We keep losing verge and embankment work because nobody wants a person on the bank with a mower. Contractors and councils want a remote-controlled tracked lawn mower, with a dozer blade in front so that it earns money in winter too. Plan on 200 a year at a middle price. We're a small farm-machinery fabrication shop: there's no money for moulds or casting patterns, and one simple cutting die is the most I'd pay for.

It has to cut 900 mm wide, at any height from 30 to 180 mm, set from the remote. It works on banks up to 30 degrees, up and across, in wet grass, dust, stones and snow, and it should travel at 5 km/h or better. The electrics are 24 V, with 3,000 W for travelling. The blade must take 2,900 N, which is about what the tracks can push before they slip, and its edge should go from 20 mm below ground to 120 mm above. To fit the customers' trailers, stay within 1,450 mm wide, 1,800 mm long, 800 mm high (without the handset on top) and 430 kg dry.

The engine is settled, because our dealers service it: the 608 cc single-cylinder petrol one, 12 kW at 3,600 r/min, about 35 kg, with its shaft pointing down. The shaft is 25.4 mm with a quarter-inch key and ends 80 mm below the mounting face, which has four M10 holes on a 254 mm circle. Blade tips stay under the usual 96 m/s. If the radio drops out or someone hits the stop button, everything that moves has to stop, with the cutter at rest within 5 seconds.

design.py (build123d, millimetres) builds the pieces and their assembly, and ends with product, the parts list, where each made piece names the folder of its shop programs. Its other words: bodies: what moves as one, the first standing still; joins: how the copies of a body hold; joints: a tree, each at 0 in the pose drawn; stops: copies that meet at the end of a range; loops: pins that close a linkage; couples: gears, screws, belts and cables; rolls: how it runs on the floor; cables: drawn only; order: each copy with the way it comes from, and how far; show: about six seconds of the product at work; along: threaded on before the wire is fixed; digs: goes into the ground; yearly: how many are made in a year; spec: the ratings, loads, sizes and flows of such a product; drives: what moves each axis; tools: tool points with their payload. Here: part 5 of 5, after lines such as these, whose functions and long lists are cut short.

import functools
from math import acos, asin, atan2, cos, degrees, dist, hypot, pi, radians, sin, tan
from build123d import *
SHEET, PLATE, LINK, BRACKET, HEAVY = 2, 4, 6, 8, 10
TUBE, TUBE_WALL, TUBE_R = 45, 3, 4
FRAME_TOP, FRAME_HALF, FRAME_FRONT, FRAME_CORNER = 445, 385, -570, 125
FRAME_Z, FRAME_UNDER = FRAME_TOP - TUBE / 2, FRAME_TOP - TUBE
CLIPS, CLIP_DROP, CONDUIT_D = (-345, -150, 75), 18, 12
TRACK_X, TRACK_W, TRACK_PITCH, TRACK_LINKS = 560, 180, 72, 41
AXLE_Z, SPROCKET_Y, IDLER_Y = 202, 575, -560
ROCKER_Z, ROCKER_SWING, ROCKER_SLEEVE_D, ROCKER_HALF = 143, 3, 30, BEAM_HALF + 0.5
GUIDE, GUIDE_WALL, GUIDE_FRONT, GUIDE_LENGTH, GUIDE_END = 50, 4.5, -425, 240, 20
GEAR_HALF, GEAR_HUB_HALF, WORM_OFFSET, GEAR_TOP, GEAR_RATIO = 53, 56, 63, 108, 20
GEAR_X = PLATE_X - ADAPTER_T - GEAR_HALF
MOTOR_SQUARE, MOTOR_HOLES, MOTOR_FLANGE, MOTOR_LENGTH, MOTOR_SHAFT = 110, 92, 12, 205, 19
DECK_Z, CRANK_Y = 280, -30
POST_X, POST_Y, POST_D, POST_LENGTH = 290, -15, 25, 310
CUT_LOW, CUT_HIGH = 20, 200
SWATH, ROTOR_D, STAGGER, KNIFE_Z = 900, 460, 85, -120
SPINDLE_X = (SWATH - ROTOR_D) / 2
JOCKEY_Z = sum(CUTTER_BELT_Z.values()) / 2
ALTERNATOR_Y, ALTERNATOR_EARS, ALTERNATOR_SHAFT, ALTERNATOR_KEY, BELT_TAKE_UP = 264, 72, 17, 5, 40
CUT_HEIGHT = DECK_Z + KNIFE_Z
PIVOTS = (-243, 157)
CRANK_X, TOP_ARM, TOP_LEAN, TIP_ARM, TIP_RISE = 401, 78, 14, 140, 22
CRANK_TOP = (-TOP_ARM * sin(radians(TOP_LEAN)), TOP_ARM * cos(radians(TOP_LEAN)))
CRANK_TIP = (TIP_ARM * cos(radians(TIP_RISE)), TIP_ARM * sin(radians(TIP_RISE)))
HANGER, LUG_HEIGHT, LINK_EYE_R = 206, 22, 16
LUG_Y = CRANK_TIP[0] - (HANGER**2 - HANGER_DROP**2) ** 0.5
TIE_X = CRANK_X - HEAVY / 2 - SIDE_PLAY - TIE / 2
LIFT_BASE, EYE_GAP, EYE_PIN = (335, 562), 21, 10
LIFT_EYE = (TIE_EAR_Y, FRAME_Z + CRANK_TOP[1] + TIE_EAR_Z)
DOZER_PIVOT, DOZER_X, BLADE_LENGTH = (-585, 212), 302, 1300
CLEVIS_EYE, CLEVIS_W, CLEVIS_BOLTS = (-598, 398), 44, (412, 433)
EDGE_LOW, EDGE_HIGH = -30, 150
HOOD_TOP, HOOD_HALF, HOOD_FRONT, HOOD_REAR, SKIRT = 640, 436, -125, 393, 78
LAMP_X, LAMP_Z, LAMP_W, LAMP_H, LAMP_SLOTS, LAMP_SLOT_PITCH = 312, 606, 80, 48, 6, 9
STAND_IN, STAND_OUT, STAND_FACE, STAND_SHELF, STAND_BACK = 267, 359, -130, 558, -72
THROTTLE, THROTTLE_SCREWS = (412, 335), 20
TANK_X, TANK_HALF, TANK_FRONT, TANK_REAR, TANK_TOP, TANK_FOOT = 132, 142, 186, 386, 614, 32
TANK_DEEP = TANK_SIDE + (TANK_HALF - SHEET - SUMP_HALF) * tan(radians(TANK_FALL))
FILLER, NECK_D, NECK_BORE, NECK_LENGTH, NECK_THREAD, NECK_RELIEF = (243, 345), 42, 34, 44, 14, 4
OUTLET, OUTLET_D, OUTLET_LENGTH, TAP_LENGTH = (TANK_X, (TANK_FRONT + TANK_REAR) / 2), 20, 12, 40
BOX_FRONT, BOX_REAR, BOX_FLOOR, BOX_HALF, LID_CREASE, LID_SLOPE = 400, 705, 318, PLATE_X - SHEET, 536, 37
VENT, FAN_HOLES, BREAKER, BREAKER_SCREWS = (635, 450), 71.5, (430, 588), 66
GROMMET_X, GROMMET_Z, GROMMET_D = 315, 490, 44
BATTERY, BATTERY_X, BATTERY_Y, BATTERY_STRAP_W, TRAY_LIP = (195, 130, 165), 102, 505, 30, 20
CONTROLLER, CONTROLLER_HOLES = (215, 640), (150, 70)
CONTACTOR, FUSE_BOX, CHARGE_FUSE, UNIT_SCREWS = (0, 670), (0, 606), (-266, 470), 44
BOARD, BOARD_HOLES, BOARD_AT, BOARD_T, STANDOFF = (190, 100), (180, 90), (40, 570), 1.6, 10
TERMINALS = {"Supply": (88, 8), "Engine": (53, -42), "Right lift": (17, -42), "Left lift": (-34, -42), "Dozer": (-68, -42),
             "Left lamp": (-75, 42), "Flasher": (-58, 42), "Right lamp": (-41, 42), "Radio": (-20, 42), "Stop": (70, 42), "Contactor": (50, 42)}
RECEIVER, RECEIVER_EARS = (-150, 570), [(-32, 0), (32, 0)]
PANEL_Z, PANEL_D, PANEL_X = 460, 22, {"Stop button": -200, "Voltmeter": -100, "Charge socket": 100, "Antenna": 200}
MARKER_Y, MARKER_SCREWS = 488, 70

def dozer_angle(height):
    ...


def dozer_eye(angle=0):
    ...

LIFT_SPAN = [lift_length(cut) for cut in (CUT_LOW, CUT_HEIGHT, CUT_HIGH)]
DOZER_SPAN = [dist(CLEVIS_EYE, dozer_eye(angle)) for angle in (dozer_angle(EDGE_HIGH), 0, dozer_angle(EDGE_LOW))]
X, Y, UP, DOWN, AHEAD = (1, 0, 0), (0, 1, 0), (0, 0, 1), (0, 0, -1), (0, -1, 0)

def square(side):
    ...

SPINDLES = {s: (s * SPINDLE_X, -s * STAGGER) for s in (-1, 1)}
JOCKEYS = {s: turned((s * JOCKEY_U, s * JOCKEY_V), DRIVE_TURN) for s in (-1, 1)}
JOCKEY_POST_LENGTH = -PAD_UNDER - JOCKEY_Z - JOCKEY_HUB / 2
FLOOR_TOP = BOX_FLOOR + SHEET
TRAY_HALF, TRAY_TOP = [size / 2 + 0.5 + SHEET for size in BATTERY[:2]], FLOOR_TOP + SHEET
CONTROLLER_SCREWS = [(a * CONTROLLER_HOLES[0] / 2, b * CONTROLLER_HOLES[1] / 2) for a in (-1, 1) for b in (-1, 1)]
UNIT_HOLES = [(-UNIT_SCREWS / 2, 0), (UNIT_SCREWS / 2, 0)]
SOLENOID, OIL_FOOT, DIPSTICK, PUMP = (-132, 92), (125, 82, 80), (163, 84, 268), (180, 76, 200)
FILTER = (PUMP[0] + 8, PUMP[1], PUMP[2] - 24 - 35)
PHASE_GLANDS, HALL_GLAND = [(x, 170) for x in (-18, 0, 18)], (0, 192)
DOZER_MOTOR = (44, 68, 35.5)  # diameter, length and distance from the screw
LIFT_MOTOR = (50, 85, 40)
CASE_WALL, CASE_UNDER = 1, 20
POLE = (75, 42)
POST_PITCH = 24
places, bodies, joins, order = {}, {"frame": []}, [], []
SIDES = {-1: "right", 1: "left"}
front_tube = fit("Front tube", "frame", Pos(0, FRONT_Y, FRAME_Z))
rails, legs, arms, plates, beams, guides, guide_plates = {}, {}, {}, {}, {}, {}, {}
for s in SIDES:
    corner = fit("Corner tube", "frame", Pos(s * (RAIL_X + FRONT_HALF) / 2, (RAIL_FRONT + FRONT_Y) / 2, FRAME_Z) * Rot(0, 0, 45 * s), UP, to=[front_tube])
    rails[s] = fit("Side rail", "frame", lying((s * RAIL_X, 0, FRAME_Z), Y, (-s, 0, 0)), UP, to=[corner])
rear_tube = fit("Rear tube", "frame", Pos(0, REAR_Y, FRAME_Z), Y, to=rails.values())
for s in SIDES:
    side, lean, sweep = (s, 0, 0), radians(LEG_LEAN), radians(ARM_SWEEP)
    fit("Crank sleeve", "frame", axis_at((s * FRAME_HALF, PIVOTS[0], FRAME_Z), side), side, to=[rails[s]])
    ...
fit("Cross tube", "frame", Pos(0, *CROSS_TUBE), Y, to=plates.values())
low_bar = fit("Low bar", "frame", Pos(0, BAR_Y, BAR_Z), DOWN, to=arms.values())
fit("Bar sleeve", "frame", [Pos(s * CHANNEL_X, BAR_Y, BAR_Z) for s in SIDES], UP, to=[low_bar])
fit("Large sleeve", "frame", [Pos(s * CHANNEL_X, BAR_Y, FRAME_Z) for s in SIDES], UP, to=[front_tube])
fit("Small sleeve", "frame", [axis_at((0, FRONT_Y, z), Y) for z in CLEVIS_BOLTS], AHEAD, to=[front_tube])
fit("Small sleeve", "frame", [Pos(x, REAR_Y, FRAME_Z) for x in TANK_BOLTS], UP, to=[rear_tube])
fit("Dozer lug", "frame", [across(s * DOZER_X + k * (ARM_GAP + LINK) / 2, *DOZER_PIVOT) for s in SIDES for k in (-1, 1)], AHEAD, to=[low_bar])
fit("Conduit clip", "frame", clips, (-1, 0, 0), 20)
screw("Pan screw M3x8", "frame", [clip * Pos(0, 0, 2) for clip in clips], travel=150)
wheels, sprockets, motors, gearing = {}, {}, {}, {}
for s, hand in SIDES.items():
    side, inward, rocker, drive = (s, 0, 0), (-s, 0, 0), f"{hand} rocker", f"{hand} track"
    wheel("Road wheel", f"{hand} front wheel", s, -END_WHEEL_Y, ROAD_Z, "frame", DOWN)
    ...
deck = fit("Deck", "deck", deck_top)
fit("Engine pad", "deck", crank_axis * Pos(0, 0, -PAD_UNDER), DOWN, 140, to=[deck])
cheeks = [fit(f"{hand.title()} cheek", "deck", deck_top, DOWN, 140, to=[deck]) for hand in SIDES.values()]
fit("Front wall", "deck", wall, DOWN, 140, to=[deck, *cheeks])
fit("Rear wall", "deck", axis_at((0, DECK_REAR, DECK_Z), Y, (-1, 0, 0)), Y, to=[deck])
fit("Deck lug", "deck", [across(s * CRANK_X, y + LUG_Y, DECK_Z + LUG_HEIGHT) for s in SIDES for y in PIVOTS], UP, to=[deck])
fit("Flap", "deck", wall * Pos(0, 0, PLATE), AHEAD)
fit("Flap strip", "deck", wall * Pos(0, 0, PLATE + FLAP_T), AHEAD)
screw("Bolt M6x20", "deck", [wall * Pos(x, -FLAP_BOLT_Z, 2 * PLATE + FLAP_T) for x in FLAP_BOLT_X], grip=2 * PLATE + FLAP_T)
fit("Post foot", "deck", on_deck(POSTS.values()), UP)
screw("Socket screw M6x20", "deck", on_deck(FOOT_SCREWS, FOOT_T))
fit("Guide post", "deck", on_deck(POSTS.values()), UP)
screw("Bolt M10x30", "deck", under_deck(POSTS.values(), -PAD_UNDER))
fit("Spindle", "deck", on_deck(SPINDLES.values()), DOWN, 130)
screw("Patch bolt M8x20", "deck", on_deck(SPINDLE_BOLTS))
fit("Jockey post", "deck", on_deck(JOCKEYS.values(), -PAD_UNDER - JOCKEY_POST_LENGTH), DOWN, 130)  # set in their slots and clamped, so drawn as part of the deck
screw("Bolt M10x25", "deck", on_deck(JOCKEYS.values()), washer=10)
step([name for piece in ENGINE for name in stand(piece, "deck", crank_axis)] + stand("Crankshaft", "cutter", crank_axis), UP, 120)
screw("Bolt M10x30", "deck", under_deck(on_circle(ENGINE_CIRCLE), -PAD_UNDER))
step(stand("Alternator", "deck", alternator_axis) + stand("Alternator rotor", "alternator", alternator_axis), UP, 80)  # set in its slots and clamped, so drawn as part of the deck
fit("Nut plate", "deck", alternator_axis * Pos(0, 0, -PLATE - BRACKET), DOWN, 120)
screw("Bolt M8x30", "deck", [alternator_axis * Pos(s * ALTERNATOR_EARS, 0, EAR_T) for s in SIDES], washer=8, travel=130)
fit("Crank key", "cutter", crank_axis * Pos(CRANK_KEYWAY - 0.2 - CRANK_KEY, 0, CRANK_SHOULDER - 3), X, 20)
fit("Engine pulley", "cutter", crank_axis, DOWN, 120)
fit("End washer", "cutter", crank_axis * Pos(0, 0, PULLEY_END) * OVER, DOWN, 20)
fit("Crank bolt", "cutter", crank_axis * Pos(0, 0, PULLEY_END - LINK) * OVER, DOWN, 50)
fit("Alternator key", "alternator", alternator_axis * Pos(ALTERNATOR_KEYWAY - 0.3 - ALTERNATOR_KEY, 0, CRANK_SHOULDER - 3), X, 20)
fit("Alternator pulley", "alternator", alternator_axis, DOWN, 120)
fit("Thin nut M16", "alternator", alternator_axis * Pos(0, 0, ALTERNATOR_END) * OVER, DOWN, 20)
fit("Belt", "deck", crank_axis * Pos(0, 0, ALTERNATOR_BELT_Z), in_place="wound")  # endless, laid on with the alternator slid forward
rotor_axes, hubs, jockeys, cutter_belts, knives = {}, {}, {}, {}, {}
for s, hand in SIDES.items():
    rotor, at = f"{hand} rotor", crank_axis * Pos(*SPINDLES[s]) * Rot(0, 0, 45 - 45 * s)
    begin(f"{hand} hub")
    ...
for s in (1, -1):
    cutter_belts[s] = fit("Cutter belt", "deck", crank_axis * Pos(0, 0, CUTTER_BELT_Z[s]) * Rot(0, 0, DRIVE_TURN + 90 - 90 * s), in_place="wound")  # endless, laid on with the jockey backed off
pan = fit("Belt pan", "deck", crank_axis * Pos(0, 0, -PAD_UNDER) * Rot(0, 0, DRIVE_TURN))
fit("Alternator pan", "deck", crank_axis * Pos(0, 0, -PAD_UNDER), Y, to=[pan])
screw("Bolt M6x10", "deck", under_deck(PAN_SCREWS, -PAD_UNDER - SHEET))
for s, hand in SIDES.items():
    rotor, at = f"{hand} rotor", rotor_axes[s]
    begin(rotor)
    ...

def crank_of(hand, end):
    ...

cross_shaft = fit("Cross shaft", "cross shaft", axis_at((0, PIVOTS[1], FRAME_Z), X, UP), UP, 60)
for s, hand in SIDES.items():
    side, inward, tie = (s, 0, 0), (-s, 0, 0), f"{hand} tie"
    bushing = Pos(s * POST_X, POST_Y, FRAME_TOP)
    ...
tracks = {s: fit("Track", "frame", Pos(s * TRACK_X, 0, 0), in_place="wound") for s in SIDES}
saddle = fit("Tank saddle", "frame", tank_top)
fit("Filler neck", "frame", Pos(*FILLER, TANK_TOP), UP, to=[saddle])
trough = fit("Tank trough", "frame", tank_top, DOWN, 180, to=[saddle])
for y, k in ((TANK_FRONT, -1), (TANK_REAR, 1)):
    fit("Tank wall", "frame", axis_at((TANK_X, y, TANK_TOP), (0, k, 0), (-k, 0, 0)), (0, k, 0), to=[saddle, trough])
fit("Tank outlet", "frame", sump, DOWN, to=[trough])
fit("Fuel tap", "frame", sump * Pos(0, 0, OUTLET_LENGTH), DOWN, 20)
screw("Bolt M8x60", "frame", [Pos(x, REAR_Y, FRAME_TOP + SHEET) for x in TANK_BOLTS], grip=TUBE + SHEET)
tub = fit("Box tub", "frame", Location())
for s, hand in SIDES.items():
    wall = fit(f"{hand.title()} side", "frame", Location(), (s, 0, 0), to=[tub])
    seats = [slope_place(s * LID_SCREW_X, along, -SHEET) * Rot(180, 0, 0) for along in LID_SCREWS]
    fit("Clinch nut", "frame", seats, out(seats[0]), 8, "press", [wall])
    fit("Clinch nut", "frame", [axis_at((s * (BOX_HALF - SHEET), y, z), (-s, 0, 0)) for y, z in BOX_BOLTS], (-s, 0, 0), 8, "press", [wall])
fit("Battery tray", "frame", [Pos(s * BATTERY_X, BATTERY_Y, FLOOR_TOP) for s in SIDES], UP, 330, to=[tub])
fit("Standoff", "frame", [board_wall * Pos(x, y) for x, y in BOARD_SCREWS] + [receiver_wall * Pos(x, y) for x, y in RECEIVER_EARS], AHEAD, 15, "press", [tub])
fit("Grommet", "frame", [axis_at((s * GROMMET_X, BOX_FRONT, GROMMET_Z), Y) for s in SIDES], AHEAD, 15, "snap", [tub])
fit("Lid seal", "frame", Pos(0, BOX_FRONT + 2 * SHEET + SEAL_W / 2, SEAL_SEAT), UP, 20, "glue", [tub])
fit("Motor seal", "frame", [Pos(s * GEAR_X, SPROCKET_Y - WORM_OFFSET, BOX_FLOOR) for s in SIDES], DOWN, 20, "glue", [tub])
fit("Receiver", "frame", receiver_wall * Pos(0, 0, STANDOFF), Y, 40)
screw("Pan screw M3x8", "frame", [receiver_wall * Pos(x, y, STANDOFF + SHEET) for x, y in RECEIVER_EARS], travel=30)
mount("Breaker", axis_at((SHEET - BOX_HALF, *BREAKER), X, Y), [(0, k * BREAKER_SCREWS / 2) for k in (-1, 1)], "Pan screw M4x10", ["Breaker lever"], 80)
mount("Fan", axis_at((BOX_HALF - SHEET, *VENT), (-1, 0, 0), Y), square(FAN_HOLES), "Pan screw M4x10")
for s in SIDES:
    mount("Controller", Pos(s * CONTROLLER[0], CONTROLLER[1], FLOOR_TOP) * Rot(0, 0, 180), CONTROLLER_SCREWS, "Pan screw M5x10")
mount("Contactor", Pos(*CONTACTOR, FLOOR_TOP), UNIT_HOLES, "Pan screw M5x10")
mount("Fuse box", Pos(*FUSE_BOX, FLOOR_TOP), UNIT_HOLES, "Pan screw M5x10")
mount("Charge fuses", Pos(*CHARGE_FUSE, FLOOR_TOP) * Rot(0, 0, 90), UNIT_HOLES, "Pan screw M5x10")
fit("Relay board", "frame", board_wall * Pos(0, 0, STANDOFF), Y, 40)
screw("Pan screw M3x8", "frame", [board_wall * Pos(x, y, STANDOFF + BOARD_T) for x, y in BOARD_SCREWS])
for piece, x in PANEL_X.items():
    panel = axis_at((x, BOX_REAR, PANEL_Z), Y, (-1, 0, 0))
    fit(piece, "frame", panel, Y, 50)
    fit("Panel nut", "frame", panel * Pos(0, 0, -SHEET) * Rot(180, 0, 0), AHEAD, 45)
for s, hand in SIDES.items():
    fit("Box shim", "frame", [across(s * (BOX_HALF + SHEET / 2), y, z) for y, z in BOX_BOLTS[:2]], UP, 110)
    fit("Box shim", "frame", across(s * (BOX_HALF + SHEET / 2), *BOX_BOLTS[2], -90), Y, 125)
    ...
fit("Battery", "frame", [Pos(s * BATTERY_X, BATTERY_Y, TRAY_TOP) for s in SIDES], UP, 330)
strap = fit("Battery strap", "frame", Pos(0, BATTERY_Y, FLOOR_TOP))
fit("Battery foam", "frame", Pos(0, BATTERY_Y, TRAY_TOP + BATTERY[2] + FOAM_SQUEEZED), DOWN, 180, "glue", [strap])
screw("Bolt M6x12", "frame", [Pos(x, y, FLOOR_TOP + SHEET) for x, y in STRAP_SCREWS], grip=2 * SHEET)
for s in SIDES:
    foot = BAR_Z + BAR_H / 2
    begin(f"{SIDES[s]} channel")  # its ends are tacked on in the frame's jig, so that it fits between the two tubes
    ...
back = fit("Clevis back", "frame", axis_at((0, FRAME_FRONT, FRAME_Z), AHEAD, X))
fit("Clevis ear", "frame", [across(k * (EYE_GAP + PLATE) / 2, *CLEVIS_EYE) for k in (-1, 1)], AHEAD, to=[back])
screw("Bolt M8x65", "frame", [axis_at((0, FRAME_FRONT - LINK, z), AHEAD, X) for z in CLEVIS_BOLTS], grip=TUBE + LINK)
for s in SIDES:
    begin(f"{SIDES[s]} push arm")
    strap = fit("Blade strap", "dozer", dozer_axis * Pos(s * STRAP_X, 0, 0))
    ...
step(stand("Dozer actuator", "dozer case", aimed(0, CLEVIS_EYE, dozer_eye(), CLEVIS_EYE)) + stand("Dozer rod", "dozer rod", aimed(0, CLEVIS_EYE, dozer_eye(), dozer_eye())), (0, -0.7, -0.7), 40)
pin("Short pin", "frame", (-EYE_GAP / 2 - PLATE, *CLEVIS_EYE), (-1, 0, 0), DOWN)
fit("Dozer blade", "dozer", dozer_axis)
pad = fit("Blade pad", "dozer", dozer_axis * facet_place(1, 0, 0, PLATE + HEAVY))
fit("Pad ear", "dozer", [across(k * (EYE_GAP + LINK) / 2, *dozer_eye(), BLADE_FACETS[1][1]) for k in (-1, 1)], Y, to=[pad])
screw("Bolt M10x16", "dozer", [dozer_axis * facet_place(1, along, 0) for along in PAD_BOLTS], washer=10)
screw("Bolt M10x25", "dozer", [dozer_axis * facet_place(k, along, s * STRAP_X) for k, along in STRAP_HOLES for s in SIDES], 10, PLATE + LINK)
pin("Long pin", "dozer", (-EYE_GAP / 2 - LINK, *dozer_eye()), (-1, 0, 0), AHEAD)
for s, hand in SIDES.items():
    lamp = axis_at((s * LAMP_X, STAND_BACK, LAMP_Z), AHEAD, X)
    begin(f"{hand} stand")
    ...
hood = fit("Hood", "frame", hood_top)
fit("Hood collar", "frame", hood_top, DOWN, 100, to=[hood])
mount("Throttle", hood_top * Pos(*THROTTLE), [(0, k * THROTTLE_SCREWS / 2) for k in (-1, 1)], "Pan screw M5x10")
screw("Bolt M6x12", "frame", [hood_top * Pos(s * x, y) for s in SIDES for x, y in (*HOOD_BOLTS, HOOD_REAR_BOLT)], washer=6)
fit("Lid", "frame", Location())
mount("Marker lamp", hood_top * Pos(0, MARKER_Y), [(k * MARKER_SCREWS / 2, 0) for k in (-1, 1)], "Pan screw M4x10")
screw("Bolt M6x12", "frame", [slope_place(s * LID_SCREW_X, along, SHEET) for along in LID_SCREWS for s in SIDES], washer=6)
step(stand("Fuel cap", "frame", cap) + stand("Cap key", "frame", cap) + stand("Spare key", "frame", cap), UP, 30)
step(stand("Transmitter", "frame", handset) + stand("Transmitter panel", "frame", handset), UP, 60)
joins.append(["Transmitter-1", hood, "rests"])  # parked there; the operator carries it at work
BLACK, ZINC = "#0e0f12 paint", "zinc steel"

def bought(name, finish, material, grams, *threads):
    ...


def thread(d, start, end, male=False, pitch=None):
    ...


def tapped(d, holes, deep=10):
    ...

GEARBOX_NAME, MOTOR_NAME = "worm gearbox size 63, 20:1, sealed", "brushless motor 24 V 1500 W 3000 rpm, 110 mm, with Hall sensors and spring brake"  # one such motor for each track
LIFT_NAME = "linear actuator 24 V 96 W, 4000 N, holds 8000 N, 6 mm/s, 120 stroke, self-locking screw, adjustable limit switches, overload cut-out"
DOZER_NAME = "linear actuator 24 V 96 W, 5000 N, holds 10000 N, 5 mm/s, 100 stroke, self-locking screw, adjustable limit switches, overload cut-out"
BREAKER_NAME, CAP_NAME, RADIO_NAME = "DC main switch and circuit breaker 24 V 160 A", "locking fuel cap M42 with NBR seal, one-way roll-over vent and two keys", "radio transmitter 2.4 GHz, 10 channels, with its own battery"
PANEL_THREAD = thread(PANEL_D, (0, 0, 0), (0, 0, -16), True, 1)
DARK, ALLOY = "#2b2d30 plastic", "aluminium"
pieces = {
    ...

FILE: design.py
    "Motor": bought(MOTOR_NAME, BLACK, ALLOY, 5600),
    "Motor rotor": bought(MOTOR_NAME, "steel", "steel", 2200),
    "Lift actuator": bought(LIFT_NAME, "aluminium", ALLOY, 1650),
    "Lift rod": bought(LIFT_NAME, "chrome", "stainless steel 304", 250),
    "Dozer actuator": bought(DOZER_NAME, "aluminium", ALLOY, 1250),
    "Dozer rod": bought(DOZER_NAME, "chrome", "stainless steel 304", 230),
    "Battery": bought("sealed lead-acid battery 12 V 35 Ah", "#202124 plastic", "ABS", 10500),
    "Battery foam": bought("self-adhesive EPDM foam strip 30 x 6", "black rubber", "foam", 10),
    "Lid seal": bought("self-adhesive EPDM foam strip 12 x 6, 860 long", "black rubber", "foam", 9),
    "Motor seal": bought("self-adhesive EPDM foam strip 12 x 6, 460 long", "black rubber", "foam", 5),
    "Controller": bought("brushless motor controller 24 V, supply limited to 70 A, 150 A peak phase current, pulse input, brake output", "aluminium", ALLOY, 1000, *tapped(5, CONTROLLER_SCREWS)),
    "Contactor": bought("main contactor 24 V 200 A", "black plastic", "PA6-GF30 V0", 400, *tapped(5, UNIT_HOLES)),
    "Fuse box": bought("fuse box 32 V, two 100 A fuses, one of 20 A and one of 2 A, with a minus bar", "black plastic", "PA6-GF30 V0", 260, *tapped(5, UNIT_HOLES)),
    "Charge fuses": bought("fuse block 32 V, one 100 A fuse and one of 15 A", "black plastic", "PA6-GF30 V0", 130, *tapped(5, UNIT_HOLES)),
    "Receiver": bought("radio receiver 2.4 GHz 5 V 0.5 W, 10 channels, fail-safe", "black plastic", "ABS", 40),
    "Fan": bought("fan 80 mm 24 V 3 W", "black plastic", "PBT-GF30 V0", 90, *tapped(4, square(FAN_HOLES), 25)),
    "Breaker": bought(BREAKER_NAME, "#dfe3e4 plastic", "PA6-GF30 V0", 300, *tapped(4, [(0, k * BREAKER_SCREWS / 2) for k in SIDES])),
    "Breaker lever": bought(BREAKER_NAME, "#2f74c0 plastic", "PA6-GF30 V0", 5),
    "Stop button": bought("emergency stop button 22 mm, normally closed, 24 V 6 A", "#c0281e plastic", "PA6", 60, PANEL_THREAD),
    "Voltmeter": bought("panel voltmeter 22 mm, 24 V 0.3 W", "black plastic", "ABS", 25, PANEL_THREAD),
    "Charge socket": bought("charge socket 22 mm, 3 pins, 32 V 10 A", "chrome", "brass", 40, PANEL_THREAD),
    "Antenna": bought("antenna 2.4 GHz on a 22 mm bulkhead", "black plastic", "ABS", 35, PANEL_THREAD),
    "Panel nut": bought("panel nut M22 x 1", "black plastic", "PA6", 3, thread(PANEL_D, (0, 0, 0), (0, 0, 6), False, 1)),
    "Conduit clip": bought("P-clip for 12 mm conduit, 3.4 mm hole", "black plastic", "PA6", 2),
    "Grommet": bought("rubber grommet for a 44 mm hole", "black rubber", "rubber EPDM", 5),
    "Work lamp": bought("LED work lamp 24 V 12 W", "#d9dce0 paint", ALLOY, 220, *tapped(5, [(-25, 0), (25, 0)])),
    "Marker lamp": bought("amber LED flasher lamp 24 V 3 W", "#e0a028 plastic", "PC", 50, *tapped(4, [(k * MARKER_SCREWS / 2, 0) for k in SIDES])),
    "Throttle": bought("friction throttle lever for a Bowden cable", "black plastic", "PA6", 70, *tapped(5, [(0, k * THROTTLE_SCREWS / 2) for k in SIDES])),
    "Fuel tap": bought("fuel tap M10 x 1 with NBR seal and hose clip, for 6 mm hose", "brass", "brass", 55, thread(10, (0, 0, 0), (0, 0, -10), True, 1)),
    "Fuel cap": bought(CAP_NAME, "#1aa3c4 paint", ALLOY, 90, thread(NECK_D, (0, 0, -12), (0, 0, 0), False, 2)),
    "Cap key": bought(CAP_NAME, "black plastic", "PA6", 8),
    "Spare key": bought(CAP_NAME, "black plastic", "PA6", 10),
    "Transmitter": bought(RADIO_NAME, "#0f6fd0 plastic", "ABS", 850),
    "Transmitter panel": bought(RADIO_NAME, "#77797c paint", ALLOY, 250),
}
for name in ("Bolt M10x16", "Bolt M10x25", "Washer M10", "Bolt M6x12", "Washer M6"):
    pieces[name]["finish"] = "#d6c487 zinc steel"
pieces["Guide end"]["threads"] = tapped(16, [(0, 0)], GUIDE_END)
pieces["Jockey post"]["threads"] = tapped(10, [(0, 0)], JOCKEY_POST_LENGTH)
pieces["Tank outlet"]["threads"] = [thread(10, (0, 0, OUTLET_LENGTH), (0, 0, 0), False, 1)]
pieces["Filler neck"]["threads"] = [thread(NECK_D, (0, 0, NECK_LENGTH), (0, 0, NECK_LENGTH - NECK_THREAD), True, 2)]


def hinge(name, on, at, axis=X, **words):
    return {"name": name, "type": "hinge", "on": on, "moves": name, "at": list(at), "axis": list(axis), **words}


def actuator(name, x, base, eye, span, parts):
    """The case swings on its rear pin, and the rod slides in it; its screw locks itself."""
    way = [0, (eye[0] - base[0]) / span[1], (eye[1] - base[1]) / span[1]]
    return [hinge(f"{name} case", "frame", (x, *base)),
            {"name": f"{name} rod", "type": "slide", "on": f"{name} case", "moves": f"{name} rod", "at": [x, *eye], "axis": way, "range": [span[0] - span[1], span[2] - span[1]], "holds_by": parts}]


joints = [{"name": "deck", "type": "slide", "on": "frame", "moves": "deck", "at": [POST_X, POST_Y, FRAME_TOP], "axis": list(UP), "range": [CUT_LOW - CUT_HEIGHT, CUT_HIGH - CUT_HEIGHT]},
          hinge("cutter", "deck", (0, CRANK_Y, DECK_Z), DOWN),
          hinge("alternator", "deck", (0, ALTERNATOR_Y, DECK_Z), DOWN),
          hinge("cross shaft", "frame", (CRANK_X, PIVOTS[1], FRAME_Z)),
          hinge("dozer", "frame", (DOZER_X, *DOZER_PIVOT), range=[dozer_angle(EDGE_HIGH), dozer_angle(EDGE_LOW)]),
          *actuator("dozer", 0, CLEVIS_EYE, dozer_eye(), DOZER_SPAN, ["Dozer actuator-1", "Dozer rod-1"])]
loops = [{"between": ["dozer rod", "dozer"], "at": [0, *dozer_eye()], "axis": list(X)}]
couples = [{"follows": "alternator", "drive": "cutter", "between": ["Alternator pulley-1", "Engine pulley-1"], "belt": "Belt-1"}]
for s, hand in SIDES.items():
    for name, (x, y), pulley, words in ((f"{hand} rotor", SPINDLES[s], hubs[s], {}), (f"{hand} jockey", JOCKEYS[s], jockeys[s][0], {"crossed": True})):
        joints.append(hinge(name, "deck", (x, CRANK_Y + y, DECK_Z + JOCKEY_Z), DOWN))
        couples.append({"follows": name, "drive": "cutter", "between": [pulley, "Engine pulley-1"], "belt": cutter_belts[s], **words})
joints += [hinge(name, rotor, at, DOWN, holds_by="load") for name, (rotor, at) in knives.items()]  # flung out by the rotor's speed; a knife folds back from a stone
drives = [{"joint": "cutter", "by": ["Engine block-1", "Crankshaft-1"], "rated": 32, "peak": 36, "speed": 21600},  # full throttle
          {"joint": "deck", "by": ["Lift actuator-1", "Lift rod-1"], "rated": 2380, "peak": 2850, "speed": 10},
          {"joint": "dozer", "by": ["Dozer actuator-1", "Dozer rod-1"], "rated": 473, "peak": 568, "speed": 2.1}]  # 5,000 N and 5 mm/s at the rod, on a lever of 95 to 137
stops = []

for n, (s, hand) in enumerate(SIDES.items(), 1):
    joints += [hinge(f"{hand} track", "frame", (s * TRACK_X, SPROCKET_Y, AXLE_Z)),
               hinge(f"{hand} motor", "frame", (s * GEAR_X, SPROCKET_Y - WORM_OFFSET, AXLE_Z + GEAR_TOP), UP),
               hinge(f"{hand} rocker", "frame", (s * TRACK_X, 0, ROCKER_Z), range=[-ROCKER_SWING, ROCKER_SWING], holds_by="load"),
               *actuator(f"{hand} lift", s * TIE_X, LIFT_BASE, LIFT_EYE, LIFT_SPAN, [f"Lift actuator-{n}", f"Lift rod-{n}"])]
    tops = [(s * CRANK_X, y + CRANK_TOP[0], FRAME_Z + CRANK_TOP[1]) for y in PIVOTS]
    joints.append(hinge(f"{hand} front crank", "frame", (s * CRANK_X, PIVOTS[0], FRAME_Z)))
    for end, y in zip(("front", "rear"), PIVOTS):
        joints.append(hinge(f"{hand} {end} hanger", crank_of(hand, end), (s * CRANK_X, y + CRANK_TIP[0], FRAME_Z + CRANK_TIP[1])))
        loops.append({"between": [f"{hand} {end} hanger", "deck"], "at": [s * CRANK_X, y + LUG_Y, DECK_Z + LUG_HEIGHT], "axis": list(X)})
    joints.append(hinge(f"{hand} tie", f"{hand} front crank", tops[0]))
    loops += [{"between": [f"{hand} tie", "cross shaft"], "at": list(tops[1]), "axis": list(X)}, {"between": [f"{hand} lift rod", f"{hand} tie"], "at": [s * TIE_X, *LIFT_EYE], "axis": list(X)}]
    couples.append({"follows": f"{hand} motor", "drive": f"{hand} track", "ratio": GEAR_RATIO, "between": gearing[s], "unit": True})
    drives.append({"joint": f"{hand} track", "by": motors[s], "rated": 76, "peak": 160, "speed": 900, "brake": True})
    stops += [{"joint": f"{hand} rocker", "at": k * ROCKER_SWING, "between": [wheels[f"{hand} {name} wheel"][4], beams[s]]} for k, name in ((-1, "second"), (1, "third"))]
for name, (rim, s, centre, carrier, _) in wheels.items():
    joints.append(hinge(name, carrier, centre))
    couples.append({"follows": name, "drive": f"{SIDES[s]} track", "between": [rim, sprockets[s]], "belt": tracks[s]})


def lead(d, finish, start, leaving, *points, end, arriving):
    """A cable through points, each (x, y, z) on the frame or (body, x, y, z); it runs smoothly from one to the next."""
    stations = [p if isinstance(p[0], str) else ("frame", *p) for p in (start, *points, end)]
    spots = [Vector(p[1:]) for p in stations]
    ways = [Vector(leaving), *((b - a).normalized() + (c - b).normalized() for a, b, c in zip(spots, spots[1:], spots[2:])), Vector(arriving)]
    return {"d": d, "finish": finish, "through": [[p[0], list(p[1:]), [round(v, 3) for v in way.normalized()]] for p, way in zip(stations, ways)]}


def inward(s, x, z):
    """Through a grommet into the box, so far from its middle."""
    return [(s * (GROMMET_X + x), BOX_FRONT + y, GROMMET_Z + z) for y in (-25, 12)]


def terminal(name):
    return (BOARD_AT[0] - TERMINALS[name][0], BOX_FRONT + STANDOFF + BOARD_T + 13, BOARD_AT[1] + TERMINALS[name][1])


def to_board(d, finish, start, leaving, *points, at):
    x, y, z = terminal(at)
    return lead(d, finish, start, leaving, *points, (x, y + 22, z), end=(x, y, z), arriving=AHEAD)


def pole(s, k):
    return (s * BATTERY_X + k * POLE[0], BATTERY_Y + POLE[1], TRAY_TOP + BATTERY[2] + 10)


def fuse(k):
    return (FUSE_BOX[0] + POST_PITCH * (k - 2.5), FUSE_BOX[1], FLOOR_TOP + 42)


def charge_fuse(k):
    return (CHARGE_FUSE[0], CHARGE_FUSE[1] + POST_PITCH * (k - 1), FLOOR_TOP + 42)


def controller_pin(s, k):
    return (s * (CONTROLLER[0] + POST_PITCH * (k - 3)), CONTROLLER[1] + 28, FLOOR_TOP + 63)


def panel_back(piece):
    return (PANEL_X[piece], BOX_REAR - 40, PANEL_Z)


def clipped(k):
    return (FRAME_HALF - TUBE - CONDUIT_D / 2 - 1.5, CLIPS[k], FRAME_Z - CLIP_DROP)


def channel_plug(k):
    return (RECEIVER[0] + 18 * k, BOX_FRONT + STANDOFF + 26, RECEIVER[1] - 12)


def on_engine(x, y, z):
    return ("deck", x, CRANK_Y + y, DECK_Z + z)


def under_shaft(x):
    return (x, PIVOTS[1], FRAME_Z - 48)


# Supply rails
#   24 V battery: two 12 V 35 Ah batteries in series. The alternator (28 V, 80 A; 100 A fuse, 16 mm2) and the charge socket (10 A; 15 A fuse) feed it ahead of the breaker, so the alternator never loses its battery.
#   24 V main rail: behind the 160 A breaker, 25 mm2; 155 A at most. Opening the breaker drops every relay, which earths the ignition and opens the contactor.
#   Minus: one bar in the fuse box, with 16 mm2 to each controller and to the alternator, which is bonded to the engine block. Thinner cables carry their own minus core.
#   24 V drive rail: behind the 200 A contactor, 100 A fuse and 16 mm2 for each travel controller, which draws 70 A at most. The contactor's coil runs from the relay board through the stop button.
#   24 V auxiliary rail: 20 A fuse, 2.5 mm2, for the relay board, which has 2 A fuses for the stop loop and for the lamps; 2 A fuse for fan and voltmeter.
#   5 V rails: one converter on the board for its processor and the receiver, 0.15 A; a second, of 2 A, for the choke servo alone.
# Loads
#   Travel motors, 70 A rated and 150 A peak in the phases at low speed: own controller, three 16 mm2 leads. Hall sensors and brake: the same controller, seven-core cable; the brake holds without power.
#   Lift actuators (2 x 4 A) and dozer actuator (4 A): reversing relays on the board, two-core cables; their limit switches and overload cut-outs are inside.
#   Starter, 80 A: its solenoid, 16 mm2 from the breaker. Solenoid coil, ignition earth and choke servo: board, engine loom.
#   Work lamps and flasher, 1.2 A: one relay, a plug for each. Receiver: pulses to both controllers and to the board. All leads of the board end in keyed plugs.
#   The stop button, or loss of signal, drops the contactor and the relays of actuators and starter, and earths the ignition; the rotors then stop in about four seconds.
RED, LOOM, ORANGE = "#b3201a rubber", "black rubber", "#e2701e rubber"
BREAKER_BACK = SHEET + 50 - BOX_HALF
CONTACTOR_TOP = FLOOR_TOP + 76
cables = [
    lead(10, RED, pole(-1, 1), UP, (-20, 575, 535), (0, 595, 545), (20, 575, 535), end=pole(1, -1), arriving=DOWN),
    lead(10, RED, pole(-1, -1), UP, (-215, 520, 550), (-305, 445, 565), end=(BREAKER_BACK, BREAKER[0], BREAKER[1] - 20), arriving=(-1, 0, 0)),
    lead(9, RED, pole(-1, -1), (-1, 0, 0.4), (-235, 535, 490), (-262, 495, 425), end=charge_fuse(2), arriving=DOWN),
    lead(10, RED, (BREAKER_BACK, BREAKER[0], BREAKER[1] + 20), X, (-300, 460, 605), (-200, 560, 570), (-60, 645, 485), end=(-13, CONTACTOR[1], CONTACTOR_TOP), arriving=DOWN),
    lead(10, RED, (13, CONTACTOR[1], CONTACTOR_TOP), UP, (13, 638, 435), end=fuse(3), arriving=DOWN),
    lead(10, LOOM, pole(1, 1), UP, (150, 575, 535), (80, 604, 470), end=fuse(5), arriving=DOWN),
    to_board(7, RED, fuse(2), UP, (-30, 604, 470), (-50, 545, 560), at="Supply"),
    lead(10, RED, (BREAKER_BACK, BREAKER[0] + 12, BREAKER[1] + 32), X, (-290, 480, 615), (-170, 560, 582), (-50, 604, 480), end=fuse(1), arriving=DOWN),
    to_board(5, LOOM, panel_back("Stop button"), AHEAD, (-190, 610, 495), (-110, 530, 590), (-38, 465, 612), at="Stop"),
    to_board(5, LOOM, (CONTACTOR[0], CONTACTOR[1] - 24, FLOOR_TOP + 50), AHEAD, (0, 628, 400), (35, 612, 530), (0, 490, 610), at="Contactor"),
    lead(4, LOOM, panel_back("Voltmeter"), AHEAD, (-78, 620, 440), end=fuse(0), arriving=DOWN),
    lead(5, RED, panel_back("Charge socket"), AHEAD, (60, 612, 465), (-140, 585, 470), (-235, 560, 455), (-248, 455, 410), end=charge_fuse(0), arriving=DOWN),
    lead(5, LOOM, panel_back("Charge socket"), AHEAD, (62, 620, 440), end=fuse(4), arriving=DOWN),
    lead(4, LOOM, (BOX_HALF - SHEET - 25, VENT[0] - 20, VENT[1] - 38), (-1, 0, 0), (330, 600, 402), (135, 600, 400), (104, 604, 362), end=(FUSE_BOX[0] + 75, FUSE_BOX[1], FLOOR_TOP + 20), arriving=(-1, 0, 0)),
    lead(3, LOOM, panel_back("Antenna"), AHEAD, (170, 605, 520), (-60, 500, 600), end=(RECEIVER[0] + 20, BOX_FRONT + STANDOFF + 18, RECEIVER[1] + 12), arriving=AHEAD),
    to_board(5, LOOM, channel_plug(0), Y, (-120, 465, 580), (20, 472, 622), at="Radio"),
    to_board(4, LOOM, (0, MARKER_Y, HOOD_TOP), DOWN, (15, MARKER_Y, 610), (80, 475, 606), at="Flasher"),
    # Engine and alternator: these hang in loops that follow the deck, under the cross shaft
    lead(9, LOOM, ("deck", 0, ALTERNATOR_Y - 58, DECK_Z + 16), AHEAD, on_engine(0, 172, 32), end=on_engine(0, 108, 25), arriving=AHEAD),
    lead(9, LOOM, ("deck", 24, ALTERNATOR_Y, DECK_Z + 129), X, ("deck", 80, 295, 404), (200, 320, 332), (272, 288, 362), (290, 295, 428), (300, 330, 470), *inward(1, -9, -7), (272, 470, 480), (245, 560, 452), (190, 594, 436), (90, 600, 420), end=(FUSE_BOX[0] + 48, FUSE_BOX[1], FLOOR_TOP + 32), arriving=DOWN),
    lead(9, RED, ("deck", -24, ALTERNATOR_Y, DECK_Z + 129), (-1, 0, 0), ("deck", -80, 252, 404), (-205, 230, 332), (-262, 268, 370), (-282, 300, 435), (-300, 335, 474), *inward(-1, -8, -9), (-282, 452, 462), (-267, 469, 410), end=charge_fuse(1), arriving=DOWN),
    lead(9, LOOM, on_engine(SOLENOID[0] - 9, SOLENOID[1] - 8, 242), (-1, -0.9, -0.3), ("deck", -190, 30, 480), ("deck", -235, 75, 410), under_shaft(-262), (-290, 245, 420), (-304, 320, 490), *inward(-1, -9, 3), (-282, 452, 515), (-290, 462, 570), (-335, 432, 592),
         end=(BREAKER_BACK, BREAKER[0] - 8, BREAKER[1] + 4), arriving=(-1, 0, 0)),
    to_board(7, LOOM, on_engine(SOLENOID[0] - 16, SOLENOID[1], 200), (-1, 0, 0), ("deck", -215, 78, 470), ("deck", -275, 92, 425), under_shaft(-300), (-315, 250, 400), (-322, 325, 466), *inward(-1, 8, -9), (-290, 445, 490), (-200, 458, 520), (-60, 460, 520), at="Engine"),
    # The dozer's conduit follows the inside of the left rail
    lead(CONDUIT_D, LOOM, ("dozer case", -DOZER_MOTOR[0] / 2 - CASE_WALL, -636, 392), (-1, 0, 0), (-68, -620, 390), (-92, -560, 383), (-45, -505, 400), (60, -506, 415), (225, -506, 415), (312, -422, 412), clipped(0), (328, -243, 400), clipped(1), clipped(2), (328, PIVOTS[1], 390), (324, 270, 435),
         (323, 335, 476), *inward(1, 8, -8), (288, 446, 500), (170, 474, 530), (terminal("Dozer")[0] + 12, 460, 532), end=terminal("Dozer"), arriving=AHEAD),
    # Throttle cable and fuel hoses; the one from the tank hangs in a loop that bows outward, and is long enough for the lowest cut
    lead(5, LOOM, (THROTTLE[0] + 28, THROTTLE[1] + 6, HOOD_TOP + 31), X, (468, 338, 645), (462, 334, 560), (435, 332, 490), (378, 325, 470), (312, 300, 448), (290, 240, 385), under_shaft(275), ("deck", 238, 50, 420), ("deck", 235, -190, 400), end=("deck", 185, -260, 410), arriving=(-1, -0.3, 0)),
    lead(10, LOOM, (*OUTLET, TANK_TOP - TANK_DEEP - OUTLET_LENGTH - TAP_LENGTH), DOWN, (146, 272, 338), ("deck", 190, 196, 294), ("deck", 202, 104, 298), ("deck", 191, 56, 338), end=on_engine(*FILTER[:2], FILTER[2] - 35), arriving=UP),
    lead(9, LOOM, on_engine(PUMP[0], PUMP[1] - 24, PUMP[2]), AHEAD, ("deck", 195, -15, 440), ("deck", 200, -90, 412), end=on_engine(170, -200, 125), arriving=AHEAD),
    # Spark plug lead
    lead(7, LOOM, on_engine(112, -294, 87), (0.6, -0.8, 0), ("deck", 160, -332, 362), ("deck", 198, -280, 362), ("deck", 160, -195, 372), end=on_engine(84, -80, 120), arriving=(-0.7, 0.7, 0)),
]
for s, hand in SIDES.items():
    gland_y, motor_z = SPROCKET_Y - WORM_OFFSET + MOTOR_SQUARE / 2 + 14, AXLE_Z + GEAR_TOP
    cables += [
        lead(9, LOOM, (s * 66, FUSE_BOX[1] + 17, FLOOR_TOP + 32), UP, (s * 85, 630, 440), (s * 150, 648, 470), end=controller_pin(s, 2), arriving=DOWN),
        lead(9, RED, (s * 75, FUSE_BOX[1] + 12, FLOOR_TOP + 22), (s, 0, 0), (s * 106, 626, 385), (s * 120, 650, 440), end=controller_pin(s, 0), arriving=DOWN),
        *[lead(9, ORANGE, (s * (GEAR_X + x), gland_y, motor_z + z), Y, (s * (315 + 1.2 * x), 640 + 0.6 * x, 475), end=controller_pin(s, k), arriving=DOWN) for k, (x, z) in enumerate(PHASE_GLANDS, 4)],
        lead(7, LOOM, (s * GEAR_X, gland_y, motor_z + HALL_GLAND[1]), Y, (s * 335, 620, 510), (s * 260, 635, 495), end=controller_pin(s, 3), arriving=DOWN),
        lead(4, LOOM, channel_plug(s), Y, (RECEIVER[0] + 30 * s, 500, 555), (s * 150, 610, 490), end=controller_pin(s, 1), arriving=DOWN),
        to_board(6, LOOM, (f"{hand} lift case", s * (TIE_X - LIFT_MOTOR[0] / 2 - CASE_WALL), LIFT_BASE[0] - 36, LIFT_BASE[1] + 15), (-s, 0, 0), (s * 325, 305, 555), (s * 320, 335, 508), *inward(s, 7, 8), (s * 285, 445, 520), (s * 190, 466, 545), at=f"{hand.title()} lift"),
        to_board(5, LOOM, (s * LAMP_X, STAND_BACK, LAMP_Z), Y, (s * LAMP_X, -50, LAMP_Z), (s * 320, 100, 595), (s * 305, 300, 520), *inward(s, -4, 11), (s * 270, 445, 540), (s * 170, 482, 595), at=f"{hand.title()} lamp"),
    ]

product = {
    "name": "Remote-controlled tracked lawn mower with dozer blade",
    "yearly": 200,
    "pieces": pieces,
    "bodies": bodies,
    "joins": joins,
    "joints": joints,
    "loops": loops,
    "couples": couples,
    "stops": stops,
    "drives": drives,
    "cables": cables,
    "rolls": {"along": list(AHEAD), "wheels": [[f"{hand} track", sprockets[s]] for s, hand in SIDES.items()], "driven_by": "left track"},
    "digs": ["Dozer blade-1"],
    "tools": [{"on": "Knife-1", "at": [-SPINDLE_X, CRANK_Y + STAGGER + ROTOR_D / 2, CUT_HEIGHT], "payload_kg": 0}],
    "order": order,
    "show": [{"move": {"deck": -120, "cutter": 1440}, "seconds": 1.5}, {"move": {"dozer": 22}, "seconds": 1.2},
             {"move": {"left track": 360, "right track": 360, "cutter": 4320}, "seconds": 2.5, "steady": True}, {"move": {"deck": 0, "dozer": 0}, "seconds": 1.3}],
    "spec": {"size": [1300, 1630, None], "grams": 370000, "volts": 24, "watts": 3000,
             "loads": [{"on": "Dozer blade-1", "newtons": 2900, "way": list(Y)}]},  # what both tracks push before they slip
}
